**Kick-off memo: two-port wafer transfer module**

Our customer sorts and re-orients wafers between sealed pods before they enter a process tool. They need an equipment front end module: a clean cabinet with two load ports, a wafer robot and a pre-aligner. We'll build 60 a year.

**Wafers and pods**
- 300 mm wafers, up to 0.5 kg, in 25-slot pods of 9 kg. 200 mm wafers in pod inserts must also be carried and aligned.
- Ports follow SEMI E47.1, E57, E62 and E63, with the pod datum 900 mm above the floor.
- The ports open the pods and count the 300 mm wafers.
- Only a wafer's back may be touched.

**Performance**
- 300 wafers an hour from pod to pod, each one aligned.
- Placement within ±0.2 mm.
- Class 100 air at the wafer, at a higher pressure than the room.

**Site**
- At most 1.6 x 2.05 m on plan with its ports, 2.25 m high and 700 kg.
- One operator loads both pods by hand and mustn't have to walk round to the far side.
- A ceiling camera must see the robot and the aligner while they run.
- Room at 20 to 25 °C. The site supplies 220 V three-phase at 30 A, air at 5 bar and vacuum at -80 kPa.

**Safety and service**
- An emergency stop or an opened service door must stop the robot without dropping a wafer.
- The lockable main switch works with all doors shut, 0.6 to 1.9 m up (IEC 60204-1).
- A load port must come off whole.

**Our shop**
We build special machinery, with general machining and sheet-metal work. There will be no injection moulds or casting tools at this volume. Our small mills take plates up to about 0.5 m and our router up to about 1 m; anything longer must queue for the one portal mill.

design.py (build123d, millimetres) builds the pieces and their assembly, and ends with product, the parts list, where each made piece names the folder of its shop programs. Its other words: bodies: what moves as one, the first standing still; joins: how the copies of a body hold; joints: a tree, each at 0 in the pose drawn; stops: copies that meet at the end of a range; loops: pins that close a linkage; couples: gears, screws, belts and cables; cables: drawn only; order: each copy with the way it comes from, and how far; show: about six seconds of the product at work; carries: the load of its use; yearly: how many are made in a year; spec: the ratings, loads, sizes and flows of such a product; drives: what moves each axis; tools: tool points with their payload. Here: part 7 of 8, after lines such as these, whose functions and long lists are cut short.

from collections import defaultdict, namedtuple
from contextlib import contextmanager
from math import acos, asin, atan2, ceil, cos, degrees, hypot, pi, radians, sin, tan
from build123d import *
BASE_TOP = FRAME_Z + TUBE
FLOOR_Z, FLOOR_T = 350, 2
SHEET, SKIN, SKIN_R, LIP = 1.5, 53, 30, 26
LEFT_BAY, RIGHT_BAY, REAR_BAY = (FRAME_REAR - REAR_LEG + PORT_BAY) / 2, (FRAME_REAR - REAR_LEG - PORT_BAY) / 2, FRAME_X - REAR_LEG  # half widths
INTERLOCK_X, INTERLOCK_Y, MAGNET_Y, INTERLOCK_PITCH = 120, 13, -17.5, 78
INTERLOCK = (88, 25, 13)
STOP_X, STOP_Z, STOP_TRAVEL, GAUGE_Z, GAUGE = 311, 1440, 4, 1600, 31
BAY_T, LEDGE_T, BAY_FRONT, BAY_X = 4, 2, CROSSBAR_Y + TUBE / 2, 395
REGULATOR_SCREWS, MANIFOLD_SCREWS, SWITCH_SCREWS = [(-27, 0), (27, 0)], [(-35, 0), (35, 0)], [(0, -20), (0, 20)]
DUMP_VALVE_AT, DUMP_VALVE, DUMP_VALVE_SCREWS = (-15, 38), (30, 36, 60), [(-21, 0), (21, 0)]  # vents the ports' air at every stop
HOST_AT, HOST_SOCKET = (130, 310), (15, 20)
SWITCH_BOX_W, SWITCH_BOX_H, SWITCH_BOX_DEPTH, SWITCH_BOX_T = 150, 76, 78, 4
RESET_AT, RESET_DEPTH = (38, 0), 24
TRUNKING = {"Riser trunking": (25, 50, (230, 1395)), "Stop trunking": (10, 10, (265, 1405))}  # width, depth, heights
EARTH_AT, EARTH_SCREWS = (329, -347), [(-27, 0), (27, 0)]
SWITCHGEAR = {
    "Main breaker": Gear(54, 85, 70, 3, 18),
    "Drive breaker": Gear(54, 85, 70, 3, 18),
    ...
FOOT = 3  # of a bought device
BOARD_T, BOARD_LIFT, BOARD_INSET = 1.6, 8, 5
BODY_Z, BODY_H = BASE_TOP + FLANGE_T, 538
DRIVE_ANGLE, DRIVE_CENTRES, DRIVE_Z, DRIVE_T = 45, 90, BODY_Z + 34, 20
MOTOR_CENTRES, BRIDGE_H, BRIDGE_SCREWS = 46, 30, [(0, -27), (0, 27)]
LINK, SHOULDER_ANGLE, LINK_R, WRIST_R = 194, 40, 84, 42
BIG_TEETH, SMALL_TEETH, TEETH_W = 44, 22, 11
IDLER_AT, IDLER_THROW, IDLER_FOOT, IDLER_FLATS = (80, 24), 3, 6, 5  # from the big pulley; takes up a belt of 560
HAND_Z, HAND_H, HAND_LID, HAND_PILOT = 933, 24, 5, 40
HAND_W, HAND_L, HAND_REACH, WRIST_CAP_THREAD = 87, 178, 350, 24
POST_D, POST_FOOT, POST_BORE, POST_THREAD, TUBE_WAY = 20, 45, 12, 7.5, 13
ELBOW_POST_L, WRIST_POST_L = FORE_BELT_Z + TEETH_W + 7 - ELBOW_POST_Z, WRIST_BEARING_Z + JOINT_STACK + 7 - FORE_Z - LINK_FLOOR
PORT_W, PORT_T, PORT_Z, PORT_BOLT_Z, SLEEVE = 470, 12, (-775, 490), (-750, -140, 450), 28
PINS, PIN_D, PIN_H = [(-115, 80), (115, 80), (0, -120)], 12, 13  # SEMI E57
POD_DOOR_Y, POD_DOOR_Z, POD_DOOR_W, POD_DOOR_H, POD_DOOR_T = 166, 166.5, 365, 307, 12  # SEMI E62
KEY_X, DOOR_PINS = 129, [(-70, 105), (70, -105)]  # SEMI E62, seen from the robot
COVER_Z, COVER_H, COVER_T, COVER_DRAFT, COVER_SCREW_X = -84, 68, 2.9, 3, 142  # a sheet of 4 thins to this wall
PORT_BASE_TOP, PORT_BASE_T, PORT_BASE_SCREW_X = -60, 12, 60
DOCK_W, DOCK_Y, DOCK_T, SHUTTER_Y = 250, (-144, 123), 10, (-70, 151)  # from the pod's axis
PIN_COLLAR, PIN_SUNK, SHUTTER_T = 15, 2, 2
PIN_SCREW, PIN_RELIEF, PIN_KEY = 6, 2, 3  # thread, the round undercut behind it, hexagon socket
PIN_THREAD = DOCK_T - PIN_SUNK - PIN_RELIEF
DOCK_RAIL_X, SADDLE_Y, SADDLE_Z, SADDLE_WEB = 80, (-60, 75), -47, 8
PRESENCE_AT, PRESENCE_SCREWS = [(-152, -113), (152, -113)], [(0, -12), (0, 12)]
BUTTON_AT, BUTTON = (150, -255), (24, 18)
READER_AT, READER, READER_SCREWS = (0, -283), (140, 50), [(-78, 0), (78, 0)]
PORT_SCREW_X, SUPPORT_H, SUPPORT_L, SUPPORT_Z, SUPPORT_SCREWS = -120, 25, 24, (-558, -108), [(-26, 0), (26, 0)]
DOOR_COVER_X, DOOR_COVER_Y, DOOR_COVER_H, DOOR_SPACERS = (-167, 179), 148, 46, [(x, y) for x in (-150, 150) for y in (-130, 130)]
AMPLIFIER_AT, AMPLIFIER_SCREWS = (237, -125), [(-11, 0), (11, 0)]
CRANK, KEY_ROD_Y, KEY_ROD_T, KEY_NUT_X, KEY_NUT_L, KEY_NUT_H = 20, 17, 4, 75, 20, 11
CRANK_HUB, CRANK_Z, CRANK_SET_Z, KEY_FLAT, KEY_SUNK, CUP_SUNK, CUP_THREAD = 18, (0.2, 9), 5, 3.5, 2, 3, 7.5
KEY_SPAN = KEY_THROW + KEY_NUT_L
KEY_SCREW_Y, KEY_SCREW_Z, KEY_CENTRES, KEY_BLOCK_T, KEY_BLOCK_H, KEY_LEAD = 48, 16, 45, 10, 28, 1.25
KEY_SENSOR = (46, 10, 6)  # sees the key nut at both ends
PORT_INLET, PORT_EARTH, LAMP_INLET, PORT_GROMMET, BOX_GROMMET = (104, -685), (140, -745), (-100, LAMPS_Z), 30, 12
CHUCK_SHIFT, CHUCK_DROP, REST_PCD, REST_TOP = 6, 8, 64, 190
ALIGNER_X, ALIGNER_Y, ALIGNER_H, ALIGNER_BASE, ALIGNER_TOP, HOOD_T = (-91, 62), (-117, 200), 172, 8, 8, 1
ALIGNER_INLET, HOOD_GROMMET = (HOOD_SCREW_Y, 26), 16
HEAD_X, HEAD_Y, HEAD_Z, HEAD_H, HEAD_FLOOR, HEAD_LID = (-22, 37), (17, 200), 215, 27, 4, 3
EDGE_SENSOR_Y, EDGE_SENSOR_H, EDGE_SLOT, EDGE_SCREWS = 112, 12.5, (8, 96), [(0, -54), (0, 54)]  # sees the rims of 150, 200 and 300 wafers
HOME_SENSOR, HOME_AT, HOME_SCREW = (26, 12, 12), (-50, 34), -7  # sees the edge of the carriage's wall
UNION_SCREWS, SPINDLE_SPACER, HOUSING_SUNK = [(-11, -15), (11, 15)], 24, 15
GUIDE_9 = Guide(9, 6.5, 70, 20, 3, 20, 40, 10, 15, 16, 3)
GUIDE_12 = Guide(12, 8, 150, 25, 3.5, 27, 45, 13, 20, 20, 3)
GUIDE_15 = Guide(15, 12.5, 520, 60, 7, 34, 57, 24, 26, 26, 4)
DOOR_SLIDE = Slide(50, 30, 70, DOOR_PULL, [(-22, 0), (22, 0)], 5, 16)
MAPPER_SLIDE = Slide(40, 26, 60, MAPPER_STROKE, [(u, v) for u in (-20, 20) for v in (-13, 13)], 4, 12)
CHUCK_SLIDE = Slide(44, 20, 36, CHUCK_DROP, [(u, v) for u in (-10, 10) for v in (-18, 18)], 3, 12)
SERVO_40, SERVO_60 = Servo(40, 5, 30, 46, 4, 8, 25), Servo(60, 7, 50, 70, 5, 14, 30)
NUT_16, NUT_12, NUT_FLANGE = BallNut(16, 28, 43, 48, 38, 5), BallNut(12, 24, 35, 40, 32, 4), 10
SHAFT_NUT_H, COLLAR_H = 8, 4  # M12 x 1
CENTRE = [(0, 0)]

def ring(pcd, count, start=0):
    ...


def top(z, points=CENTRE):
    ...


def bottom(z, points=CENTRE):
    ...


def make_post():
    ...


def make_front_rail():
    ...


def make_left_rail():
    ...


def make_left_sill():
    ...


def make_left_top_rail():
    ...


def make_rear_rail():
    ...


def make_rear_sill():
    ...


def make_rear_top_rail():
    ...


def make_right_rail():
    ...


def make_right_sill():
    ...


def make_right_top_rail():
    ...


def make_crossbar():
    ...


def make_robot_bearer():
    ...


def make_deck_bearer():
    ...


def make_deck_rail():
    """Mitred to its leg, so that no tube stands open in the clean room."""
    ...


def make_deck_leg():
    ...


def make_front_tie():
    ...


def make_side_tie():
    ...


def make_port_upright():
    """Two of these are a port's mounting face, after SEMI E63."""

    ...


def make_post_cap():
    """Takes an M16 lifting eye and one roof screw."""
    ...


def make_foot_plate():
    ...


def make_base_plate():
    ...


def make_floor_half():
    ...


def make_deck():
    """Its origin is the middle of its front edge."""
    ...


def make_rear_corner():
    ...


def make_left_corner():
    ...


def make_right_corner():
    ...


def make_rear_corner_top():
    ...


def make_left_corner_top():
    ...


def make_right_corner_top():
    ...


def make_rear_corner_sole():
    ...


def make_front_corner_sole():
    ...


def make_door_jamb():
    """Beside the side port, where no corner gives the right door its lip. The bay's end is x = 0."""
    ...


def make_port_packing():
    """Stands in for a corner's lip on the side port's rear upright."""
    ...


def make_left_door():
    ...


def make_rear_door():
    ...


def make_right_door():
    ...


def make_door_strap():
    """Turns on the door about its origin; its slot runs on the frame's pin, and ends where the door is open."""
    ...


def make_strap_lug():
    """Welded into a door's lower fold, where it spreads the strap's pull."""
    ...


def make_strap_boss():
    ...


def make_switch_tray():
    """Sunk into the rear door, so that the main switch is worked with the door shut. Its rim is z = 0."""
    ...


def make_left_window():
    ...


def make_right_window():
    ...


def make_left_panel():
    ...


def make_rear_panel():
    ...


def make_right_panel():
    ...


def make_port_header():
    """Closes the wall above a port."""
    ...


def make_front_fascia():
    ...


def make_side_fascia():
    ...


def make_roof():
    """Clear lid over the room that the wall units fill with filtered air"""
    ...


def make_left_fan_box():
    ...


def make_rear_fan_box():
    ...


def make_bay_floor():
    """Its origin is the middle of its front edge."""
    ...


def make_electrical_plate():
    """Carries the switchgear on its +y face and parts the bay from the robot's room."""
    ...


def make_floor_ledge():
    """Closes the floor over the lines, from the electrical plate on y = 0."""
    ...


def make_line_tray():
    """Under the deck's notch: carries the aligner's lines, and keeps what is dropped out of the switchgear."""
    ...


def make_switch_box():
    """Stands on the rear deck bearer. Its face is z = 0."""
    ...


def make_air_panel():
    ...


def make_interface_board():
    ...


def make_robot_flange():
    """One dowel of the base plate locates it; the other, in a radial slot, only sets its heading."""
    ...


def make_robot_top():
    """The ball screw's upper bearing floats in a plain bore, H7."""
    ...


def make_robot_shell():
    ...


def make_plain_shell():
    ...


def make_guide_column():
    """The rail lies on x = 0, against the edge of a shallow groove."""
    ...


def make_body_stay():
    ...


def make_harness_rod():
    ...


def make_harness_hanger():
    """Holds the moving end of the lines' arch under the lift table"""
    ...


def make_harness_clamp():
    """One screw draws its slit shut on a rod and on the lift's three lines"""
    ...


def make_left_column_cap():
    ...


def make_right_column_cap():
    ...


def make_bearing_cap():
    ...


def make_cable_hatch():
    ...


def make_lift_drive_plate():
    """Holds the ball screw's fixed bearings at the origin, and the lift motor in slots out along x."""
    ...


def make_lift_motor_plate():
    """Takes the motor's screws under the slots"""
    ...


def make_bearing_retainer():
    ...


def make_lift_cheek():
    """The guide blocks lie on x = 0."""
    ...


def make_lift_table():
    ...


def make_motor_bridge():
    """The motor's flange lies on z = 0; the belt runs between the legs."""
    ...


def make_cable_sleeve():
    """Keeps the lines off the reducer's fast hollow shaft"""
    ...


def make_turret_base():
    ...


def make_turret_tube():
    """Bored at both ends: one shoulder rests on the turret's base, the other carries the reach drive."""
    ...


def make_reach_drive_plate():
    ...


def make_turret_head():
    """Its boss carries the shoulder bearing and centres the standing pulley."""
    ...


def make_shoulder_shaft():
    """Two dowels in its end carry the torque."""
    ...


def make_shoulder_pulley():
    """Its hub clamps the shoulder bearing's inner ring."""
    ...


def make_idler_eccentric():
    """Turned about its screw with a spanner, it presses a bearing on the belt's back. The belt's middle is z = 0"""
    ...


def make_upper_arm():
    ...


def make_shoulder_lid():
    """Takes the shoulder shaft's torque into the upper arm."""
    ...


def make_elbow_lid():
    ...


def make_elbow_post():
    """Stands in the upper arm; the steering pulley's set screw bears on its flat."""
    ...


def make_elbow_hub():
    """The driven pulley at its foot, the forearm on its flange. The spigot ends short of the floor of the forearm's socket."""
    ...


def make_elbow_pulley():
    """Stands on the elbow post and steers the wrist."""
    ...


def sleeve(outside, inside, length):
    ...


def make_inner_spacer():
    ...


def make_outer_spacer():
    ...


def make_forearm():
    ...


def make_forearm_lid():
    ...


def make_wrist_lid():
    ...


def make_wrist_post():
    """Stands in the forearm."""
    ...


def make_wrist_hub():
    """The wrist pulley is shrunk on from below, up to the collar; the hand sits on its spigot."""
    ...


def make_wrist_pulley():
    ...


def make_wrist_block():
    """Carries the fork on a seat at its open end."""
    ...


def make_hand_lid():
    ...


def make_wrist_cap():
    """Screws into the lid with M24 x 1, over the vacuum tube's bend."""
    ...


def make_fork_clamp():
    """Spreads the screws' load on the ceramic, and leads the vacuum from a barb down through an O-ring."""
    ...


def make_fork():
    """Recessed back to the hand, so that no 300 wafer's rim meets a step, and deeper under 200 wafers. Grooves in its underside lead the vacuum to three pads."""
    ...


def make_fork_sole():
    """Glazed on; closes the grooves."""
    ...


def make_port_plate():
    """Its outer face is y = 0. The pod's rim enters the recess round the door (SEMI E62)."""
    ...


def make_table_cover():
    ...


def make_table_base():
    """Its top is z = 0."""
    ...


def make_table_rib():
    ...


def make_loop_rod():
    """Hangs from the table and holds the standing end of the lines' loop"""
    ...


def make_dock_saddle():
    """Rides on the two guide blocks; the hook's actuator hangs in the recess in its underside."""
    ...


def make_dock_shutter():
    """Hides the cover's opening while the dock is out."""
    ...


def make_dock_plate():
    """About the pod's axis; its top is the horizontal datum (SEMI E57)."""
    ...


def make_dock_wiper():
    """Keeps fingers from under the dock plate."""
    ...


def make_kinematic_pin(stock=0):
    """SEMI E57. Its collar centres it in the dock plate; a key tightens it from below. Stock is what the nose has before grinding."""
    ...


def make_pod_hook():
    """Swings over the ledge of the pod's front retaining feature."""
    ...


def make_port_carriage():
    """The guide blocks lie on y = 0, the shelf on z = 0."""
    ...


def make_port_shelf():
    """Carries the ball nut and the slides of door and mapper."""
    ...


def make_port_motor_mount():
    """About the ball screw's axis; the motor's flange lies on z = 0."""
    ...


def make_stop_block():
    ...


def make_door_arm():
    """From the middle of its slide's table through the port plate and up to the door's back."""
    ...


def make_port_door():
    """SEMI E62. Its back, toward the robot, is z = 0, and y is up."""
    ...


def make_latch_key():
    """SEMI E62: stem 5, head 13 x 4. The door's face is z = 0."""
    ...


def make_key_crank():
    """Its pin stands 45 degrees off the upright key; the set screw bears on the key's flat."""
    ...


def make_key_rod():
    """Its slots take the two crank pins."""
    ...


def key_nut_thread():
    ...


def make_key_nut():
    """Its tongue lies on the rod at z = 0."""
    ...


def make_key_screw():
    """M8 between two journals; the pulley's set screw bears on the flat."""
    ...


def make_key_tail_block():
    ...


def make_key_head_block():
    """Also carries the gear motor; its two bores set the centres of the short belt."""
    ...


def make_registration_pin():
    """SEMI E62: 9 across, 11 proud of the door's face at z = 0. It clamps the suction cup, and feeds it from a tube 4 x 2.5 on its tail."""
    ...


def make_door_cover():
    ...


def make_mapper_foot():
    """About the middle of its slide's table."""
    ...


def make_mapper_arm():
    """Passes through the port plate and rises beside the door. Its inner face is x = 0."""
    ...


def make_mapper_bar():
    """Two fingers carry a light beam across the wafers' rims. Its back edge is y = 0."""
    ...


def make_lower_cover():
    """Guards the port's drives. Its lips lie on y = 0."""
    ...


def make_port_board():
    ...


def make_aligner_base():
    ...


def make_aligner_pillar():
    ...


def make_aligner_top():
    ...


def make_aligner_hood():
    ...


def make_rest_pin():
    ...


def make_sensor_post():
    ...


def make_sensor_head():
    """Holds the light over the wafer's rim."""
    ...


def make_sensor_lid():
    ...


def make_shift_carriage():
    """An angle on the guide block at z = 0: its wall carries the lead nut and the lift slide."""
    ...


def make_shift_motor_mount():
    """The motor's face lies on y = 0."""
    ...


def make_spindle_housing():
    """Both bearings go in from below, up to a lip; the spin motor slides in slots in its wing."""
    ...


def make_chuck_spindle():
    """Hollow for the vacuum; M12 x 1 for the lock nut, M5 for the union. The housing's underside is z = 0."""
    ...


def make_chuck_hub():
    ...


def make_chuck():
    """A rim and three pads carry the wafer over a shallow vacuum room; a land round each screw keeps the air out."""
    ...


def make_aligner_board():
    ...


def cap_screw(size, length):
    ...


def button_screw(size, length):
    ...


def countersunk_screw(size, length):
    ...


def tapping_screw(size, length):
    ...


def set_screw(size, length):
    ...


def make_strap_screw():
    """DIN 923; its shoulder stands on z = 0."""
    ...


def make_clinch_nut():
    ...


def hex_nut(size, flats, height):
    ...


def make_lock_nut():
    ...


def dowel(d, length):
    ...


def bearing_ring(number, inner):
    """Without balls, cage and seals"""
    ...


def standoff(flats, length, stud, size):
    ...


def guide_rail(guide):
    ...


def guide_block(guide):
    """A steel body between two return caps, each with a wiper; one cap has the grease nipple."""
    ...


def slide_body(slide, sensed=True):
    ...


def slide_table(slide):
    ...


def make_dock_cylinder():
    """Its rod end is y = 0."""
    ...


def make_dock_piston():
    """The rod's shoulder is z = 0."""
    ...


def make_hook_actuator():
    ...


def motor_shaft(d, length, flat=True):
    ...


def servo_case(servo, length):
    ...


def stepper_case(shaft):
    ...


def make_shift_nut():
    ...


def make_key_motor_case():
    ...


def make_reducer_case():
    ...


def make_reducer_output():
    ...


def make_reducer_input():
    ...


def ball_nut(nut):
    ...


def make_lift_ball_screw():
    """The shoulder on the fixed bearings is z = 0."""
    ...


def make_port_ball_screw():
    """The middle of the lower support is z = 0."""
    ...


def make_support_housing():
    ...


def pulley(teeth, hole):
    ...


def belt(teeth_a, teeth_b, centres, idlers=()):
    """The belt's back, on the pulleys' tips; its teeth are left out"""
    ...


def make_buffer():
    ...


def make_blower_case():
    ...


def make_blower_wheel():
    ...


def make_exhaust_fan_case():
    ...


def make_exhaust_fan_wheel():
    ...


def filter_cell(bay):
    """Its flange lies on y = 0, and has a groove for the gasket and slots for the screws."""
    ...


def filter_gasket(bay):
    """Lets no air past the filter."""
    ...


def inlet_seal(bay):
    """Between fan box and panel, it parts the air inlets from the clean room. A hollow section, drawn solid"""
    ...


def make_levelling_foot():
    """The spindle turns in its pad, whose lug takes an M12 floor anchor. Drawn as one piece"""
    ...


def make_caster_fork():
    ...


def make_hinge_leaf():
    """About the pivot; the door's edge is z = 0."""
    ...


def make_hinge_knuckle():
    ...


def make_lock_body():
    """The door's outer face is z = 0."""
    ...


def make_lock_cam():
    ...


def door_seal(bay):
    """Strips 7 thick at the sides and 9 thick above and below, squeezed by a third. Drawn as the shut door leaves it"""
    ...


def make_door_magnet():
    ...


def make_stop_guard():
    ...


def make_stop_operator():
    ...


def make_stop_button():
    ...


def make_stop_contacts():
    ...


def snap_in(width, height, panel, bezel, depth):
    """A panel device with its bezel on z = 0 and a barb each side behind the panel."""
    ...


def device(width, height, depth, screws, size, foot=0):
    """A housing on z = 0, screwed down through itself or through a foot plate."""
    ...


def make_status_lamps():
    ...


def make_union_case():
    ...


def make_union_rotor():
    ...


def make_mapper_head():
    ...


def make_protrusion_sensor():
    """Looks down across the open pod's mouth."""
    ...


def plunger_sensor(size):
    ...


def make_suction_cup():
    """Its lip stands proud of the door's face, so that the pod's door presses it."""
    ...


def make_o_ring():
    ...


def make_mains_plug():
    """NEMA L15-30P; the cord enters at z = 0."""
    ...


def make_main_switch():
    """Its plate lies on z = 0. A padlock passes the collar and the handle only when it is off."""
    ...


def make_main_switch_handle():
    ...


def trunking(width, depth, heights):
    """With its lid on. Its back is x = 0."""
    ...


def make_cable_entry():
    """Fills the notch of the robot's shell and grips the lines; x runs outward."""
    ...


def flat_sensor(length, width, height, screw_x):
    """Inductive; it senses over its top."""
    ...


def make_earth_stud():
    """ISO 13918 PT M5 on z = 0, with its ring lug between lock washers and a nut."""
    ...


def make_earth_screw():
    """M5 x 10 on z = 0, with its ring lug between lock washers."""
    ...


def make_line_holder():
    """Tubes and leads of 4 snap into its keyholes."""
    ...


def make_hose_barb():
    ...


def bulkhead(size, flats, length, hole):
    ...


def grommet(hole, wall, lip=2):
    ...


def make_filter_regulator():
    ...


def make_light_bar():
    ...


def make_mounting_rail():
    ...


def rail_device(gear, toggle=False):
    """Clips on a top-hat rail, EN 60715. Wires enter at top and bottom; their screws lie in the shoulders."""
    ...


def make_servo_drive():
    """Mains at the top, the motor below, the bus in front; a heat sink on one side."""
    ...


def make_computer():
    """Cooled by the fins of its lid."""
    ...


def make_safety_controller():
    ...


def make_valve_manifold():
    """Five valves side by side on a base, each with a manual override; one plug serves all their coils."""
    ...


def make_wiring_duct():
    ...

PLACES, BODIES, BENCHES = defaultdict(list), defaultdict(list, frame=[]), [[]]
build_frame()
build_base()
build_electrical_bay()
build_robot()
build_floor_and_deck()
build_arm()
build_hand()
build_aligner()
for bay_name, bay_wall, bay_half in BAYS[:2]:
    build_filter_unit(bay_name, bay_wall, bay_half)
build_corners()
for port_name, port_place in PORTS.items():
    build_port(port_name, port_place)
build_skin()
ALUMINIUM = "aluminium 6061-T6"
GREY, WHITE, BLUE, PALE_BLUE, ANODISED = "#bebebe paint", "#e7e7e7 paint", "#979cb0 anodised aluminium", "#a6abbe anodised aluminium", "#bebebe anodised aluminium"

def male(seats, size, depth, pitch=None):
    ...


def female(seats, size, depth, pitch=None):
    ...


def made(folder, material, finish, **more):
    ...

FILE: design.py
if __name__ == "__main__":

    def copies(piece, shape):
        return [place * shape for place in PLACES[piece]]

    assembly = Compound(
        children=[
            *copies("Post", make_post()),  # Post
            *copies("Front rail", make_front_rail()),  # Front rail
            *copies("Left rail", make_left_rail()),  # Left rail
            *copies("Left sill", make_left_sill()),  # Left sill
            *copies("Left top rail", make_left_top_rail()),  # Left top rail
            *copies("Rear rail", make_rear_rail()),  # Rear rail
            *copies("Rear sill", make_rear_sill()),  # Rear sill
            *copies("Rear top rail", make_rear_top_rail()),  # Rear top rail
            *copies("Right rail", make_right_rail()),  # Right rail
            *copies("Right sill", make_right_sill()),  # Right sill
            *copies("Right top rail", make_right_top_rail()),  # Right top rail
            *copies("Crossbar", make_crossbar()),  # Crossbar
            *copies("Robot bearer", make_robot_bearer()),  # Robot bearer
            *copies("Deck bearer", make_deck_bearer()),  # Deck bearer
            *copies("Deck rail", make_deck_rail()),  # Deck rail
            *copies("Deck leg", make_deck_leg()),  # Deck leg
            *copies("Front tie", make_front_tie()),  # Front tie
            *copies("Side tie", make_side_tie()),  # Side tie
            *copies("Port upright", make_port_upright()),  # Port upright
            *copies("Post cap", make_post_cap()),  # Post cap
            *copies("Foot plate", make_foot_plate()),  # Foot plate
            *copies("Base plate", make_base_plate()),  # Base plate
            *copies("Floor half", make_floor_half()),  # Floor half
            *copies("Deck", make_deck()),  # Deck
            *copies("Rear corner", make_rear_corner()),  # Rear corner
            *copies("Left corner", make_left_corner()),  # Left corner
            *copies("Right corner", make_right_corner()),  # Right corner
            *copies("Rear corner top", make_rear_corner_top()),  # Rear corner top
            *copies("Left corner top", make_left_corner_top()),  # Left corner top
            *copies("Right corner top", make_right_corner_top()),  # Right corner top
            *copies("Rear corner sole", make_rear_corner_sole()),  # Rear corner sole
            *copies("Front corner sole", make_front_corner_sole()),  # Front corner sole
            *copies("Door jamb", make_door_jamb()),  # Door jamb
            *copies("Port packing", make_port_packing()),  # Port packing
            *copies("Left door", make_left_door()),  # Left door
            *copies("Rear door", make_rear_door()),  # Rear door
            *copies("Right door", make_right_door()),  # Right door
            *copies("Door strap", make_door_strap()),  # Door strap
            *copies("Strap lug", make_strap_lug()),  # Strap lug
            *copies("Strap boss", make_strap_boss()),  # Strap boss
            *copies("Switch tray", make_switch_tray()),  # Switch tray
            *copies("Left window", make_left_window()),  # Left window
            *copies("Right window", make_right_window()),  # Right window
            *copies("Left panel", make_left_panel()),  # Left panel
            *copies("Rear panel", make_rear_panel()),  # Rear panel
            *copies("Right panel", make_right_panel()),  # Right panel
            *copies("Port header", make_port_header()),  # Port header
            *copies("Front fascia", make_front_fascia()),  # Front fascia
            *copies("Side fascia", make_side_fascia()),  # Side fascia
            *copies("Roof", make_roof()),  # Roof
            *copies("Left fan box", make_left_fan_box()),  # Left fan box
            *copies("Rear fan box", make_rear_fan_box()),  # Rear fan box
            *copies("Bay floor", make_bay_floor()),  # Bay floor
            *copies("Electrical plate", make_electrical_plate()),  # Electrical plate
            *copies("Floor ledge", make_floor_ledge()),  # Floor ledge
            *copies("Switch box", make_switch_box()),  # Switch box
            *copies("Line tray", make_line_tray()),  # Line tray
            *copies("Plain shell", make_plain_shell()),  # Plain shell
            *copies("Air panel", make_air_panel()),  # Air panel
            *copies("Interface board", make_interface_board()),  # Interface board
            *copies("Robot flange", make_robot_flange()),  # Robot flange
            *copies("Robot top", make_robot_top()),  # Robot top
            *copies("Robot shell", make_robot_shell()),  # Robot shell
            *copies("Guide column", make_guide_column()),  # Guide column
            *copies("Body stay", make_body_stay()),  # Body stay
            *copies("Harness rod", make_harness_rod()),  # Harness rod
            *copies("Harness hanger", make_harness_hanger()),  # Harness hanger
            *copies("Harness clamp", make_harness_clamp()),  # Harness clamp
            *copies("Left column cap", make_left_column_cap()),  # Left column cap
            *copies("Right column cap", make_right_column_cap()),  # Right column cap
            *copies("Bearing cap", make_bearing_cap()),  # Bearing cap
            *copies("Cable hatch", make_cable_hatch()),  # Cable hatch
            *copies("Lift drive plate", make_lift_drive_plate()),  # Lift drive plate
            *copies("Lift motor plate", make_lift_motor_plate()),  # Lift motor plate
            *copies("Bearing retainer", make_bearing_retainer()),  # Bearing retainer
            *copies("Lift cheek", make_lift_cheek()),  # Lift cheek
            *copies("Lift table", make_lift_table()),  # Lift table
            *copies("Motor bridge", make_motor_bridge()),  # Motor bridge
            *copies("Cable sleeve", make_cable_sleeve()),  # Cable sleeve
            *copies("Turret base", make_turret_base()),  # Turret base
            *copies("Turret tube", make_turret_tube()),  # Turret tube
            *copies("Reach drive plate", make_reach_drive_plate()),  # Reach drive plate
            *copies("Turret head", make_turret_head()),  # Turret head
            *copies("Shoulder shaft", make_shoulder_shaft()),  # Shoulder shaft
            *copies("Shoulder pulley", make_shoulder_pulley()),  # Shoulder pulley
            *copies("Idler eccentric", make_idler_eccentric()),  # Idler eccentric
            *copies("Upper arm", make_upper_arm()),  # Upper arm
            *copies("Shoulder lid", make_shoulder_lid()),  # Shoulder lid
            *copies("Elbow lid", make_elbow_lid()),  # Elbow lid
            *copies("Elbow post", make_elbow_post()),  # Elbow post
            *copies("Elbow hub", make_elbow_hub()),  # Elbow hub
            *copies("Elbow pulley", make_elbow_pulley()),  # Elbow pulley
            *copies("Inner spacer", make_inner_spacer()),  # Inner spacer
            *copies("Outer spacer", make_outer_spacer()),  # Outer spacer
            *copies("Forearm", make_forearm()),  # Forearm
            *copies("Forearm lid", make_forearm_lid()),  # Forearm lid
            *copies("Wrist lid", make_wrist_lid()),  # Wrist lid
            *copies("Wrist post", make_wrist_post()),  # Wrist post
            *copies("Wrist hub", make_wrist_hub()),  # Wrist hub
            *copies("Wrist pulley", make_wrist_pulley()),  # Wrist pulley
            *copies("Wrist block", make_wrist_block()),  # Wrist block
            *copies("Hand lid", make_hand_lid()),  # Hand lid
            *copies("Wrist cap", make_wrist_cap()),  # Wrist cap
            *copies("Fork clamp", make_fork_clamp()),  # Fork clamp
            *copies("Fork", make_fork()),  # Fork
            *copies("Fork sole", make_fork_sole()),  # Fork sole
            *copies("Port plate", make_port_plate()),  # Port plate
            *copies("Table cover", make_table_cover()),  # Table cover
            *copies("Table base", make_table_base()),  # Table base
            *copies("Table rib", make_table_rib()),  # Table rib
            *copies("Loop rod", make_loop_rod()),  # Loop rod
            *copies("Dock saddle", make_dock_saddle()),  # Dock saddle
            *copies("Dock shutter", make_dock_shutter()),  # Dock shutter
            *copies("Dock plate", make_dock_plate()),  # Dock plate
            *copies("Dock wiper", make_dock_wiper()),  # Dock wiper
            *copies("Kinematic pin", make_kinematic_pin()),  # Kinematic pin
            *copies("Pod hook", make_pod_hook()),  # Pod hook
            *copies("Port carriage", make_port_carriage()),  # Port carriage
            *copies("Port shelf", make_port_shelf()),  # Port shelf
            *copies("Port motor mount", make_port_motor_mount()),  # Port motor mount
            *copies("Stop block", make_stop_block()),  # Stop block
            *copies("Door arm", make_door_arm()),  # Door arm
            *copies("Port door", make_port_door()),  # Port door
            *copies("Latch key", make_latch_key()),  # Latch key
            *copies("Key crank", make_key_crank()),  # Key crank
            *copies("Key rod", make_key_rod()),  # Key rod
            *copies("Key nut", make_key_nut()),  # Key nut
            *copies("Key screw", make_key_screw()),  # Key screw
            *copies("Key tail block", make_key_tail_block()),  # Key tail block
            *copies("Key head block", make_key_head_block()),  # Key head block
            *copies("Registration pin", make_registration_pin()),  # Registration pin
            *copies("Door cover", make_door_cover()),  # Door cover
            *copies("Mapper foot", make_mapper_foot()),  # Mapper foot
            *copies("Mapper arm", make_mapper_arm()),  # Mapper arm
            *copies("Mapper bar", make_mapper_bar()),  # Mapper bar
            *copies("Lower cover", make_lower_cover()),  # Lower cover
            *copies("Port board", make_port_board()),  # Port board
            *copies("Aligner base", make_aligner_base()),  # Aligner base
            *copies("Aligner pillar", make_aligner_pillar()),  # Aligner pillar
            *copies("Aligner top", make_aligner_top()),  # Aligner top
            *copies("Aligner hood", make_aligner_hood()),  # Aligner hood
            *copies("Rest pin", make_rest_pin()),  # Rest pin
            *copies("Sensor post", make_sensor_post()),  # Sensor post
            *copies("Sensor head", make_sensor_head()),  # Sensor head
            *copies("Sensor lid", make_sensor_lid()),  # Sensor lid
            *copies("Shift carriage", make_shift_carriage()),  # Shift carriage
            *copies("Shift motor mount", make_shift_motor_mount()),  # Shift motor mount
            *copies("Spindle housing", make_spindle_housing()),  # Spindle housing
            *copies("Chuck spindle", make_chuck_spindle()),  # Chuck spindle
            *copies("Chuck hub", make_chuck_hub()),  # Chuck hub
            *copies("Chuck", make_chuck()),  # Chuck
            *copies("Aligner board", make_aligner_board()),  # Aligner board
            *copies("Foot nut", hex_nut(16, 24, 14.8)),  # Foot nut
            *copies("Thin nut M12", hex_nut(12, 18, SHAFT_NUT_H)),  # Thin nut M12
            *copies("Thin nut M10", hex_nut(10, 16, 5)),  # Thin nut M10
            *copies("Gland nut", hex_nut(25, 30, 4)),  # Gland nut
            *copies("Union nut", hex_nut(16, 19, 4)),  # Union nut
            *copies("Panel nut", sleeve(28, 22, 2)),  # Panel nut
            *copies("Clinch nut", make_clinch_nut()),  # Clinch nut
            *copies("Bearing collar", sleeve(16, 12.1, COLLAR_H)),  # Bearing collar
            *copies("Spindle spacer", sleeve(16, 12.1, SPINDLE_SPACER)),  # Spindle spacer
            *copies("Housing spacer", sleeve(27.9, 24, SPINDLE_SPACER)),  # Housing spacer
            *copies("Drive pillar", sleeve(10, 5.3, DRIVE_Z - BODY_Z)),  # Drive pillar
            *copies("Bolt sleeve", sleeve(12, 8.3, SLEEVE)),  # Bolt sleeve
            *copies("Key bush", sleeve(10.02, 8.02, POD_DOOR_T - KEY_SUNK)),  # Key bush
            *copies("Lock nut", make_lock_nut()),  # Lock nut
            *copies("Dowel 5x14", dowel(5, 14)),  # Dowel 5x14
            *copies("Dowel 5x28", dowel(5, 28)),  # Dowel 5x28
            *copies("Dowel 8x40", dowel(8, 40)),  # Dowel 8x40
            *copies("Tapping screw 3.5x16", tapping_screw(3.5, 16)),  # Tapping screw 3.5x16
            *copies("Inner ring 625", bearing_ring("625", inner=True)),  # Inner ring 625
            *copies("Outer ring 625", bearing_ring("625", inner=False)),  # Outer ring 625
            *copies("Inner ring 6000", bearing_ring("6000", inner=True)),  # Inner ring 6000
            *copies("Outer ring 6000", bearing_ring("6000", inner=False)),  # Outer ring 6000
            *copies("Inner ring 6001", bearing_ring("6001", inner=True)),  # Inner ring 6001
            *copies("Outer ring 6001", bearing_ring("6001", inner=False)),  # Outer ring 6001
            *copies("Inner ring 6004", bearing_ring("6004", inner=True)),  # Inner ring 6004
            *copies("Outer ring 6004", bearing_ring("6004", inner=False)),  # Outer ring 6004
            *copies("Inner ring 6010", bearing_ring("6010", inner=True)),  # Inner ring 6010
            *copies("Outer ring 6010", bearing_ring("6010", inner=False)),  # Outer ring 6010
            *copies("Inner ring 6202", bearing_ring("6202", inner=True)),  # Inner ring 6202
            *copies("Outer ring 6202", bearing_ring("6202", inner=False)),  # Outer ring 6202
            *copies("Board spacer", standoff(5.5, BOARD_LIFT, 3, 3)),  # Board spacer
            *copies("Door spacer", standoff(7, DOOR_COVER_H - HOOD_T, 4, 4)),  # Door spacer
            *copies("Floor pillar", standoff(13, FLOOR_Z - BASE_TOP, 6, 4)),  # Floor pillar
            *copies("Rail 9", guide_rail(GUIDE_9)),  # Rail 9
            *copies("Guide block 9", guide_block(GUIDE_9)),  # Guide block 9
            *copies("Rail 12", guide_rail(GUIDE_12)),  # Rail 12
            *copies("Guide block 12", guide_block(GUIDE_12)),  # Guide block 12
            *copies("Rail 15", guide_rail(GUIDE_15)),  # Rail 15
            *copies("Guide block 15", guide_block(GUIDE_15)),  # Guide block 15
            *copies("Door slide body", slide_body(DOOR_SLIDE)),  # Door slide body
            *copies("Door slide table", slide_table(DOOR_SLIDE)),  # Door slide table
            *copies("Mapper slide body", slide_body(MAPPER_SLIDE)),  # Mapper slide body
            *copies("Mapper slide table", slide_table(MAPPER_SLIDE)),  # Mapper slide table
            *copies("Chuck slide body", slide_body(CHUCK_SLIDE, sensed=False)),  # Chuck slide body
            *copies("Chuck slide table", slide_table(CHUCK_SLIDE)),  # Chuck slide table
            *copies("Dock cylinder", make_dock_cylinder()),  # Dock cylinder
            *copies("Dock piston", make_dock_piston()),  # Dock piston
            *copies("Hook actuator", make_hook_actuator()),  # Hook actuator
            *copies("Hook actuator shaft", motor_shaft(5, DOCK_T + SHUTTER_T + SADDLE_WEB + 3)),  # Hook actuator shaft
            *copies("Arm motor case", servo_case(SERVO_40, 90)),  # Arm motor case
            *copies("Arm motor shaft", motor_shaft(SERVO_40.shaft, SERVO_40.shaft_l)),  # Arm motor shaft
            *copies("Lift motor case", servo_case(SERVO_60, 116)),  # Lift motor case
            *copies("Lift motor shaft", motor_shaft(SERVO_60.shaft, SERVO_60.shaft_l)),  # Lift motor shaft
            *copies("Port motor case", servo_case(SERVO_40, 122)),  # Port motor case
            *copies("Port motor shaft", motor_shaft(SERVO_40.shaft, SERVO_40.shaft_l, flat=False)),  # Port motor shaft
            *copies("Spin motor case", stepper_case(5)),  # Spin motor case
            *copies("Spin motor shaft", motor_shaft(5, 24)),  # Spin motor shaft
            *copies("Shift motor case", stepper_case(8)),  # Shift motor case
            *copies("Shift screw", motor_shaft(8, 72, flat=False)),  # Shift screw
            *copies("Shift nut", make_shift_nut()),  # Shift nut
            *copies("Key motor case", make_key_motor_case()),  # Key motor case
            *copies("Key motor shaft", motor_shaft(5, 24)),  # Key motor shaft
            *copies("Reducer case", make_reducer_case()),  # Reducer case
            *copies("Reducer output", make_reducer_output()),  # Reducer output
            *copies("Reducer input", make_reducer_input()),  # Reducer input
            *copies("Lift ball nut", ball_nut(NUT_16)),  # Lift ball nut
            *copies("Port ball nut", ball_nut(NUT_12)),  # Port ball nut
            *copies("Lift ball screw", make_lift_ball_screw()),  # Lift ball screw
            *copies("Port ball screw", make_port_ball_screw()),  # Port ball screw
            *copies("Support housing", make_support_housing()),  # Support housing
            *copies("Support sleeve", sleeve(19, 10, SUPPORT_L)),  # Support sleeve
            *copies("Coupling", sleeve(20, 8, 28)),  # Coupling
            *copies("Pulley 14x5", pulley(14, 5)),  # Pulley 14x5
            *copies("Pulley 14x8", pulley(14, 8)),  # Pulley 14x8
            *copies("Pulley 24x10", pulley(24, 10)),  # Pulley 24x10
            *copies("Pulley 24x14", pulley(24, 14)),  # Pulley 24x14
            *copies("Pulley 28x12", pulley(28, 12)),  # Pulley 28x12
            *copies("Pulley 28x30", pulley(28, 30)),  # Pulley 28x30
            *copies("Arm belt", belt(BIG_TEETH, SMALL_TEETH, LINK, [IDLER_AT])),  # Arm belt
            *copies("Motor belt", belt(28, 14, MOTOR_CENTRES)),  # Motor belt
            *copies("Lift belt", belt(24, 24, DRIVE_CENTRES)),  # Lift belt
            *copies("Key belt", belt(14, 14, KEY_CENTRES)),  # Key belt
            *copies("Buffer", make_buffer()),  # Buffer
            *copies("Blower case", make_blower_case()),  # Blower case
            *copies("Blower wheel", make_blower_wheel()),  # Blower wheel
            *copies("Exhaust fan case", make_exhaust_fan_case()),  # Exhaust fan case
            *copies("Exhaust fan wheel", make_exhaust_fan_wheel()),  # Exhaust fan wheel
            *copies("Left filter", filter_cell(LEFT_BAY)),  # Left filter
            *copies("Rear filter", filter_cell(REAR_BAY)),  # Rear filter
            *copies("Left filter gasket", filter_gasket(LEFT_BAY)),  # Left filter gasket
            *copies("Rear filter gasket", filter_gasket(REAR_BAY)),  # Rear filter gasket
            *copies("Left inlet seal", inlet_seal(LEFT_BAY)),  # Left inlet seal
            *copies("Rear inlet seal", inlet_seal(REAR_BAY)),  # Rear inlet seal
            *copies("Levelling foot", make_levelling_foot()),  # Levelling foot

            *copies("Caster fork", make_caster_fork()),  # Caster fork
            *copies("Caster wheel", sleeve(60, 8.1, 25)),  # Caster wheel
            *copies("Hinge leaf", make_hinge_leaf()),  # Hinge leaf
            *copies("Hinge knuckle", make_hinge_knuckle()),  # Hinge knuckle
            *copies("Lock body", make_lock_body()),  # Lock body
            *copies("Lock cam", make_lock_cam()),  # Lock cam
            *copies("Strap screw", make_strap_screw()),  # Strap screw
            *copies("Left door seal", door_seal(LEFT_BAY)),  # Left door seal
            *copies("Rear door seal", door_seal(REAR_BAY)),  # Rear door seal
            *copies("Right door seal", door_seal(RIGHT_BAY)),  # Right door seal
            *copies("Door magnet", make_door_magnet()),  # Door magnet
            *copies("Stop guard", make_stop_guard()),  # Stop guard
            *copies("Stop operator", make_stop_operator()),  # Stop operator
            *copies("Stop button", make_stop_button()),  # Stop button
            *copies("Stop contacts", make_stop_contacts()),  # Stop contacts
            *copies("Pressure controller", snap_in(GAUGE, GAUGE, SHEET, 2, 40)),  # Pressure controller
            *copies("Load button", snap_in(*BUTTON, COVER_T, 2, 28)),  # Load button
            *copies("Door switch", device(*INTERLOCK, ring(INTERLOCK_PITCH, 2), 4)),  # Door switch
            *copies("Safety controller", make_safety_controller()),  # Safety controller
            *copies("Earth bar", device(66, 12, 6, EARTH_SCREWS, 4)),  # Earth bar
            *copies("Earth stud", make_earth_stud()),  # Earth stud
            *copies("Earth screw", make_earth_screw()),  # Earth screw
            *copies("Computer", make_computer()),  # Computer
            *copies("Servo drive", make_servo_drive()),  # Servo drive
            *copies("Valve manifold", make_valve_manifold()),  # Valve manifold
            *copies("Vacuum sensor", device(30, 30, 32, SWITCH_SCREWS, 4, FOOT)),  # Vacuum sensor
            *copies("Dump valve", device(*DUMP_VALVE, DUMP_VALVE_SCREWS, 4, FOOT)),  # Dump valve
            *copies("Tag reader", device(*READER, COVER_Z + COVER_H - PORT_BASE_TOP + 0.5, READER_SCREWS, 4, FOOT)),  # Tag reader
            *copies("Presence sensor", device(18, 9, COVER_Z + COVER_H - PORT_BASE_TOP, PRESENCE_SCREWS, 3, FOOT)),  # Presence sensor
            *copies("Fibre amplifier", device(34, 28, 7, AMPLIFIER_SCREWS, 3)),  # Fibre amplifier
            *copies("Cable saddle", device(7, 13, 2, CENTRE, 3)),  # Cable saddle
            *copies("Line holder", make_line_holder()),  # Line holder
            *copies("Line sensor", device(18, 116, EDGE_SENSOR_H, EDGE_SCREWS, 3)),  # Line sensor
            *copies("Edge light", device(16, 116, EDGE_SENSOR_H, EDGE_SCREWS, 3)),  # Edge light
            *copies("Status lamps", make_status_lamps()),  # Status lamps
            *copies("Union case", make_union_case()),  # Union case
            *copies("Union rotor", make_union_rotor()),  # Union rotor
            *copies("Mapper head", make_mapper_head()),  # Mapper head
            *copies("Protrusion sensor", make_protrusion_sensor()),  # Protrusion sensor
            *copies("Seating sensor", plunger_sensor(8)),  # Seating sensor
            *copies("Info pad sensor", plunger_sensor(5)),  # Info pad sensor
            *copies("Key sensor", flat_sensor(*KEY_SENSOR, 0)),  # Key sensor
            *copies("Home sensor", flat_sensor(*HOME_SENSOR, HOME_SCREW)),  # Home sensor
            *copies("Suction cup", make_suction_cup()),  # Suction cup
            *copies("O-ring", make_o_ring()),  # O-ring
            *copies("Hose barb", make_hose_barb()),  # Hose barb
            *copies("Mains gland", bulkhead(25, 30, 28, 15)),  # Mains gland
            *copies("Mains plug", make_mains_plug()),  # Mains plug
            *copies("Main switch", make_main_switch()),  # Main switch
            *copies("Main switch handle", make_main_switch_handle()),  # Main switch handle
            *copies("Reset button", snap_in(*BUTTON, SWITCH_BOX_T, 2, RESET_DEPTH)),  # Reset button
            *copies("Host socket", snap_in(*HOST_SOCKET, BAY_T, 2, 30)),  # Host socket
            *copies("Bulkhead union", bulkhead(16, 19, 18, 8)),  # Bulkhead union
            *copies("Port grommet", grommet(PORT_GROMMET, PORT_T)),  # Port grommet
            *copies("Box grommet", grommet(BOX_GROMMET, SHEET)),  # Box grommet
            *copies("Head grommet", grommet(BOX_GROMMET, HEAD_FLOOR, lip=1)),  # Head grommet
            *copies("Hood grommet", grommet(HOOD_GROMMET, HOOD_T)),  # Hood grommet
            *copies("Cable entry", make_cable_entry()),  # Cable entry
            *copies("Filter regulator", make_filter_regulator()),  # Filter regulator
            *copies("Light bar", make_light_bar()),  # Light bar
            *copies("Mounting rail", make_mounting_rail()),  # Mounting rail
            *copies("Main breaker", rail_device(SWITCHGEAR["Main breaker"], toggle=True)),  # Main breaker
            *copies("Drive breaker", rail_device(SWITCHGEAR["Drive breaker"], toggle=True)),  # Drive breaker
            *copies("Branch breaker", rail_device(SWITCHGEAR["Branch breaker"], toggle=True)),  # Branch breaker
            *copies("Contactor", rail_device(SWITCHGEAR["Contactor"])),  # Contactor
            *copies("Mains filter", rail_device(SWITCHGEAR["Mains filter"])),  # Mains filter
            *copies("Power supply", rail_device(SWITCHGEAR["Power supply"])),  # Power supply
            *copies("Terminal strip", rail_device(SWITCHGEAR["Terminal strip"])),  # Terminal strip
            *copies("Fuse terminals", rail_device(SWITCHGEAR["Fuse terminals"])),  # Fuse terminals
            *copies("Wiring duct", make_wiring_duct()),  # Wiring duct
            *copies("Riser trunking", trunking(*TRUNKING["Riser trunking"])),  # Riser trunking
            *copies("Stop trunking", trunking(*TRUNKING["Stop trunking"])),  # Stop trunking
            *copies("Button screw M3x8", button_screw(3, 8)),  # Button screw M3x8
            *copies("Button screw M4x6", button_screw(4, 6)),  # Button screw M4x6
            *copies("Button screw M4x8", button_screw(4, 8)),  # Button screw M4x8
            *copies("Button screw M4x10", button_screw(4, 10)),  # Button screw M4x10
            *copies("Button screw M4x12", button_screw(4, 12)),  # Button screw M4x12
            *copies("Button screw M5x8", button_screw(5, 8)),  # Button screw M5x8
            *copies("Button screw M5x12", button_screw(5, 12)),  # Button screw M5x12
            *copies("Button screw M5x16", button_screw(5, 16)),  # Button screw M5x16
            *copies("Cap screw M2x10", cap_screw(2, 10)),  # Cap screw M2x10
            *copies("Cap screw M3x6", cap_screw(3, 6)),  # Cap screw M3x6
            *copies("Cap screw M3x8", cap_screw(3, 8)),  # Cap screw M3x8
            *copies("Cap screw M3x10", cap_screw(3, 10)),  # Cap screw M3x10
            *copies("Cap screw M3x12", cap_screw(3, 12)),  # Cap screw M3x12
            *copies("Cap screw M3x16", cap_screw(3, 16)),  # Cap screw M3x16
            *copies("Cap screw M3x20", cap_screw(3, 20)),  # Cap screw M3x20
            *copies("Cap screw M3x25", cap_screw(3, 25)),  # Cap screw M3x25
            *copies("Cap screw M3x35", cap_screw(3, 35)),  # Cap screw M3x35
            *copies("Cap screw M4x8", cap_screw(4, 8)),  # Cap screw M4x8
            *copies("Cap screw M4x10", cap_screw(4, 10)),  # Cap screw M4x10
            *copies("Cap screw M4x12", cap_screw(4, 12)),  # Cap screw M4x12
            *copies("Cap screw M4x14", cap_screw(4, 14)),  # Cap screw M4x14
            *copies("Cap screw M4x16", cap_screw(4, 16)),  # Cap screw M4x16
            *copies("Cap screw M4x20", cap_screw(4, 20)),  # Cap screw M4x20
            *copies("Cap screw M4x25", cap_screw(4, 25)),  # Cap screw M4x25
            *copies("Cap screw M4x30", cap_screw(4, 30)),  # Cap screw M4x30
            *copies("Cap screw M4x35", cap_screw(4, 35)),  # Cap screw M4x35
            *copies("Cap screw M4x40", cap_screw(4, 40)),  # Cap screw M4x40
            *copies("Cap screw M5x16", cap_screw(5, 16)),  # Cap screw M5x16
            *copies("Cap screw M5x20", cap_screw(5, 20)),  # Cap screw M5x20
            *copies("Cap screw M5x25", cap_screw(5, 25)),  # Cap screw M5x25
            *copies("Cap screw M5x30", cap_screw(5, 30)),  # Cap screw M5x30
            *copies("Cap screw M5x40", cap_screw(5, 40)),  # Cap screw M5x40
            *copies("Cap screw M5x65", cap_screw(5, 65)),  # Cap screw M5x65
            *copies("Cap screw M6x14", cap_screw(6, 14)),  # Cap screw M6x14
            *copies("Cap screw M6x20", cap_screw(6, 20)),  # Cap screw M6x20
            *copies("Cap screw M6x25", cap_screw(6, 25)),  # Cap screw M6x25
            *copies("Cap screw M6x35", cap_screw(6, 35)),  # Cap screw M6x35
            *copies("Cap screw M8x16", cap_screw(8, 16)),  # Cap screw M8x16
            *copies("Cap screw M8x20", cap_screw(8, 20)),  # Cap screw M8x20
            *copies("Cap screw M8x35", cap_screw(8, 35)),  # Cap screw M8x35
            *copies("Cap screw M8x55", cap_screw(8, 55)),  # Cap screw M8x55
            *copies("Countersunk screw M3x10", countersunk_screw(3, 10)),  # Countersunk screw M3x10
            *copies("Countersunk screw M4x10", countersunk_screw(4, 10)),  # Countersunk screw M4x10
            *copies("Countersunk screw M4x14", countersunk_screw(4, 14)),  # Countersunk screw M4x14
            *copies("Countersunk screw M4x16", countersunk_screw(4, 16)),  # Countersunk screw M4x16
            *copies("Countersunk screw M4x20", countersunk_screw(4, 20)),  # Countersunk screw M4x20
            *copies("Set screw M3x5", set_screw(3, 5)),  # Set screw M3x5
            *copies("Set screw M3x6", set_screw(3, 6)),  # Set screw M3x6
        ]
    )

product = {
    "name": "Two-port EFEM wafer transfer system",
    "yearly": 60,
    "pieces": {
        "Post": made("post", "mild steel S235", GREY),
        "Front rail": made("front_rail", "mild steel S235", GREY),
        "Left rail": made("left_rail", "mild steel S235", GREY),
        "Left sill": made("left_sill", "mild steel S235", GREY),
        "Left top rail": made("left_top_rail", "mild steel S235", GREY),
        "Rear rail": made("rear_rail", "mild steel S235", GREY),
        "Rear sill": made("rear_sill", "mild steel S235", GREY),
        "Rear top rail": made("rear_top_rail", "mild steel S235", GREY),
        "Right rail": made("right_rail", "mild steel S235", GREY),
        "Right sill": made("right_sill", "mild steel S235", GREY),
        "Right top rail": made("right_top_rail", "mild steel S235", GREY),
        "Crossbar": made("crossbar", "mild steel S235", GREY),
        "Robot bearer": made("robot_bearer", "mild steel S235", GREY),
        "Deck bearer": made("deck_bearer", "mild steel S235", GREY),
        "Deck rail": made("deck_rail", "mild steel S235", GREY),
        "Deck leg": made("deck_leg", "mild steel S235", GREY),
        "Front tie": made("front_tie", "mild steel S235", GREY),
        "Side tie": made("side_tie", "mild steel S235", GREY),
        "Port upright": made("port_upright", "mild steel S235", GREY),
        "Post cap": made("post_cap", "mild steel S235", GREY),
        "Foot plate": made("foot_plate", "mild steel S235", GREY),
        "Base plate": made("base_plate", ALUMINIUM, ANODISED),
        "Floor half": made("floor_half", "stainless steel 304", "#969cb8 stainless steel"),
        "Deck": made("deck", ALUMINIUM, PALE_BLUE),
        "Rear corner": made("rear_corner", "steel DC01", GREY),
        "Left corner": made("left_corner", "steel DC01", GREY),
        "Right corner": made("right_corner", "steel DC01", GREY),
        "Rear corner top": made("rear_corner_top", "steel DC01", GREY),
        "Left corner top": made("left_corner_top", "steel DC01", GREY),
        "Right corner top": made("right_corner_top", "steel DC01", GREY),
        "Rear corner sole": made("rear_corner_sole", "steel DC01", GREY),
        "Front corner sole": made("front_corner_sole", "steel DC01", GREY),
        "Door jamb": made("door_jamb", "steel DC01", WHITE),
        "Port packing": made("port_packing", "steel DC01", GREY),
        "Left door": made("left_door", "steel DC01", GREY),
        "Rear door": made("rear_door", "steel DC01", GREY),
        "Right door": made("right_door", "steel DC01", WHITE),
        "Left window": made("left_window", "PC ESD", "clear"),
        "Right window": made("right_window", "PC ESD", "clear"),
        "Left panel": made("left_panel", "steel DC01", GREY),
        "Rear panel": made("rear_panel", "steel DC01", GREY),
        "Right panel": made("right_panel", "steel DC01", WHITE),
        "Port header": made("port_header", "steel DC01", GREY),
        "Front fascia": made("front_fascia", "steel DC01", GREY),
        "Side fascia": made("side_fascia", "steel DC01", WHITE),
        "Roof": made("roof", "PC ESD", "clear"),
        "Left fan box": made("left_fan_box", "aluminium 5052-H32", ANODISED),
        "Rear fan box": made("rear_fan_box", "aluminium 5052-H32", ANODISED),
        "Bay floor": made("bay_floor", "steel DC01", GREY),
        "Electrical plate": made("electrical_plate", "galvanised steel DX51D", "zinc steel"),
        "Air panel": made("air_panel", "galvanised steel DX51D", "zinc steel"),
        "Interface board": made("interface_board", "FR4", "green plastic"),
        "Robot flange": made("robot_flange", ALUMINIUM, BLUE),
        "Robot top": made("robot_top", ALUMINIUM, BLUE),
        "Robot shell": made("robot_shell", "aluminium 5052-H32", BLUE),
        "Guide column": made("guide_column", ALUMINIUM, ANODISED),
        "Body stay": made("body_stay", ALUMINIUM, ANODISED),
        "Harness rod": made("harness_rod", ALUMINIUM, ANODISED),
        "Harness hanger": made("harness_hanger", ALUMINIUM, ANODISED),
        "Harness clamp": made("harness_clamp", "PA12", "black plastic"),
        "Left column cap": made("left_column_cap", ALUMINIUM, BLUE),
        "Right column cap": made("right_column_cap", ALUMINIUM, BLUE),
        "Bearing cap": made("bearing_cap", ALUMINIUM, BLUE),
        "Cable hatch": made("cable_hatch", ALUMINIUM, BLUE),
        "Lift drive plate": made("lift_drive_plate", ALUMINIUM, ANODISED),
        "Lift motor plate": made("lift_motor_plate", "stainless steel 304", "stainless steel"),
        "Bearing retainer": made("bearing_retainer", "stainless steel 304", "stainless steel"),
        "Lift cheek": made("lift_cheek", ALUMINIUM, ANODISED),
        "Lift table": made("lift_table", ALUMINIUM, ANODISED),
        "Motor bridge": made("motor_bridge", ALUMINIUM, ANODISED),
        "Cable sleeve": made("cable_sleeve", "aluminium 7075-T6", ANODISED),
        "Turret base": made("turret_base", ALUMINIUM, ANODISED),
        "Turret tube": made("turret_tube", ALUMINIUM, BLUE),
        "Reach drive plate": made("reach_drive_plate", ALUMINIUM, ANODISED),
        "Turret head": made("turret_head", ALUMINIUM, BLUE),
        "Shoulder shaft": made("shoulder_shaft", "stainless steel 304", "stainless steel"),
        "Shoulder pulley": made("shoulder_pulley", ALUMINIUM, ANODISED),
        "Idler eccentric": made("idler_eccentric", "stainless steel 303", "stainless steel"),
        "Upper arm": made("upper_arm", "aluminium 7075-T6", BLUE),
        "Shoulder lid": made("shoulder_lid", ALUMINIUM, BLUE),
        "Elbow lid": made("elbow_lid", ALUMINIUM, BLUE),
        "Elbow post": made("elbow_post", "stainless steel 304", "stainless steel", threads=male(top(ELBOW_POST_L), POST_D, POST_THREAD, 1)),
        "Elbow hub": made("elbow_hub", "aluminium 7075-T6", ANODISED),
        "Elbow pulley": made("elbow_pulley", ALUMINIUM, ANODISED),
        "Inner spacer": made("inner_spacer", "stainless steel 304", "stainless steel"),
        "Outer spacer": made("outer_spacer", "stainless steel 304", "stainless steel"),
        "Forearm": made("forearm", "aluminium 7075-T6", BLUE),
        "Forearm lid": made("forearm_lid", ALUMINIUM, BLUE),
        "Wrist lid": made("wrist_lid", ALUMINIUM, BLUE),
        "Wrist post": made("wrist_post", "stainless steel 304", "stainless steel", threads=male(top(WRIST_POST_L), POST_D, POST_THREAD, 1)),
        "Wrist hub": made("wrist_hub", "aluminium 7075-T6", ANODISED),
        "Wrist pulley": made("wrist_pulley", "aluminium 7075-T6", ANODISED),
        "Wrist block": made("wrist_block", ALUMINIUM, BLUE),
        "Hand lid": made("hand_lid", ALUMINIUM, BLUE, threads=female(top(HAND_LID), WRIST_CAP_THREAD, HAND_LID, 1)),
        "Wrist cap": made("wrist_cap", ALUMINIUM, BLUE, threads=male(bottom(-HAND_LID), WRIST_CAP_THREAD, HAND_LID - 1.5, 1)),
        "Fork clamp": made("fork_clamp", ALUMINIUM, ANODISED),
        "Fork": made("fork", "ceramic Al2O3", "#a6abbe ceramic"),
        "Fork sole": made("fork_sole", "ceramic Al2O3", "#a6abbe ceramic"),
        "Port plate": made("port_plate", ALUMINIUM, ANODISED),
        "Table cover": made("table_cover", "ABS", "#bebebe plastic"),
        "Table base": made("table_base", ALUMINIUM, ANODISED),
        "Table rib": made("table_rib", ALUMINIUM, ANODISED),
        "Loop rod": made("loop_rod", ALUMINIUM, ANODISED),
        "Dock saddle": made("dock_saddle", ALUMINIUM, ANODISED),
        "Dock shutter": made("dock_shutter", "stainless steel 304", "#b4b4b4 stainless steel"),
        "Dock plate": made("dock_plate", ALUMINIUM, ANODISED, threads=female(top(-PIN_SUNK, PINS), PIN_SCREW, DOCK_T - PIN_SUNK)),
        "Dock wiper": made("dock_wiper", "stainless steel 304", "stainless steel"),
        "Kinematic pin": made("kinematic_pin", "stainless steel 440C", "stainless steel", threads=male(bottom(-DOCK_T), PIN_SCREW, PIN_THREAD)),
        "Pod hook": made("pod_hook", "stainless steel 304", "stainless steel"),
        "Port carriage": made("port_carriage", ALUMINIUM, ANODISED),
        "Port shelf": made("port_shelf", ALUMINIUM, ANODISED),
        "Port motor mount": made("port_motor_mount", ALUMINIUM, ANODISED),
        "Stop block": made("stop_block", ALUMINIUM, ANODISED),
        "Door arm": made("door_arm", ALUMINIUM, ANODISED),
        "Port door": made("port_door", ALUMINIUM, ANODISED, threads=female(top(0, DOOR_PINS), 6, POD_DOOR_T - CUP_SUNK)),
        "Latch key": made("latch_key", "stainless steel 17-4PH", "stainless steel"),
        "Key crank": made("key_crank", "stainless steel 304", "stainless steel"),
        "Key rod": made("key_rod", "stainless steel 304", "stainless steel"),
        "Key nut": made("key_nut", "bronze CuSn12", "bronze", threads=female(key_nut_thread(), 8, KEY_NUT_L)),
        "Key screw": made("key_screw", "stainless steel 303", "stainless steel", threads=male(top(KEY_SPAN), 8, KEY_SPAN)),
        "Key tail block": made("key_tail_block", ALUMINIUM, ANODISED),
        "Key head block": made("key_head_block", ALUMINIUM, ANODISED),
        "Registration pin": made("registration_pin", "stainless steel 303", "stainless steel", threads=male(bottom(-POD_DOOR_T), 6, CUP_THREAD)),
        "Door cover": made("door_cover", "aluminium 5052-H32", ANODISED),
        "Mapper foot": made("mapper_foot", ALUMINIUM, ANODISED),
        "Mapper arm": made("mapper_arm", ALUMINIUM, ANODISED),
        "Mapper bar": made("mapper_bar", ALUMINIUM, ANODISED),
        "Lower cover": made("lower_cover", "steel DC01", GREY),
        "Port board": made("port_board", "FR4", "green plastic"),
        "Aligner base": made("aligner_base", ALUMINIUM, ANODISED),
        "Aligner pillar": made("aligner_pillar", ALUMINIUM, ANODISED),
        "Aligner top": made("aligner_top", ALUMINIUM, ANODISED, threads=female(top(ALIGNER_TOP, ring(REST_PCD, 3, 60)), 4, ALIGNER_TOP)),
        "Aligner hood": made("aligner_hood", "aluminium 5052-H32", "#fbffff paint"),
        "Rest pin": made("rest_pin", "PEEK ESD", "black plastic", threads=male(bottom(-7), 4, 5.5)),
        "Sensor post": made("sensor_post", ALUMINIUM, WHITE),
        "Sensor head": made("sensor_head", ALUMINIUM, WHITE),
        "Sensor lid": made("sensor_lid", ALUMINIUM, WHITE),
        "Shift carriage": made("shift_carriage", ALUMINIUM, ANODISED),
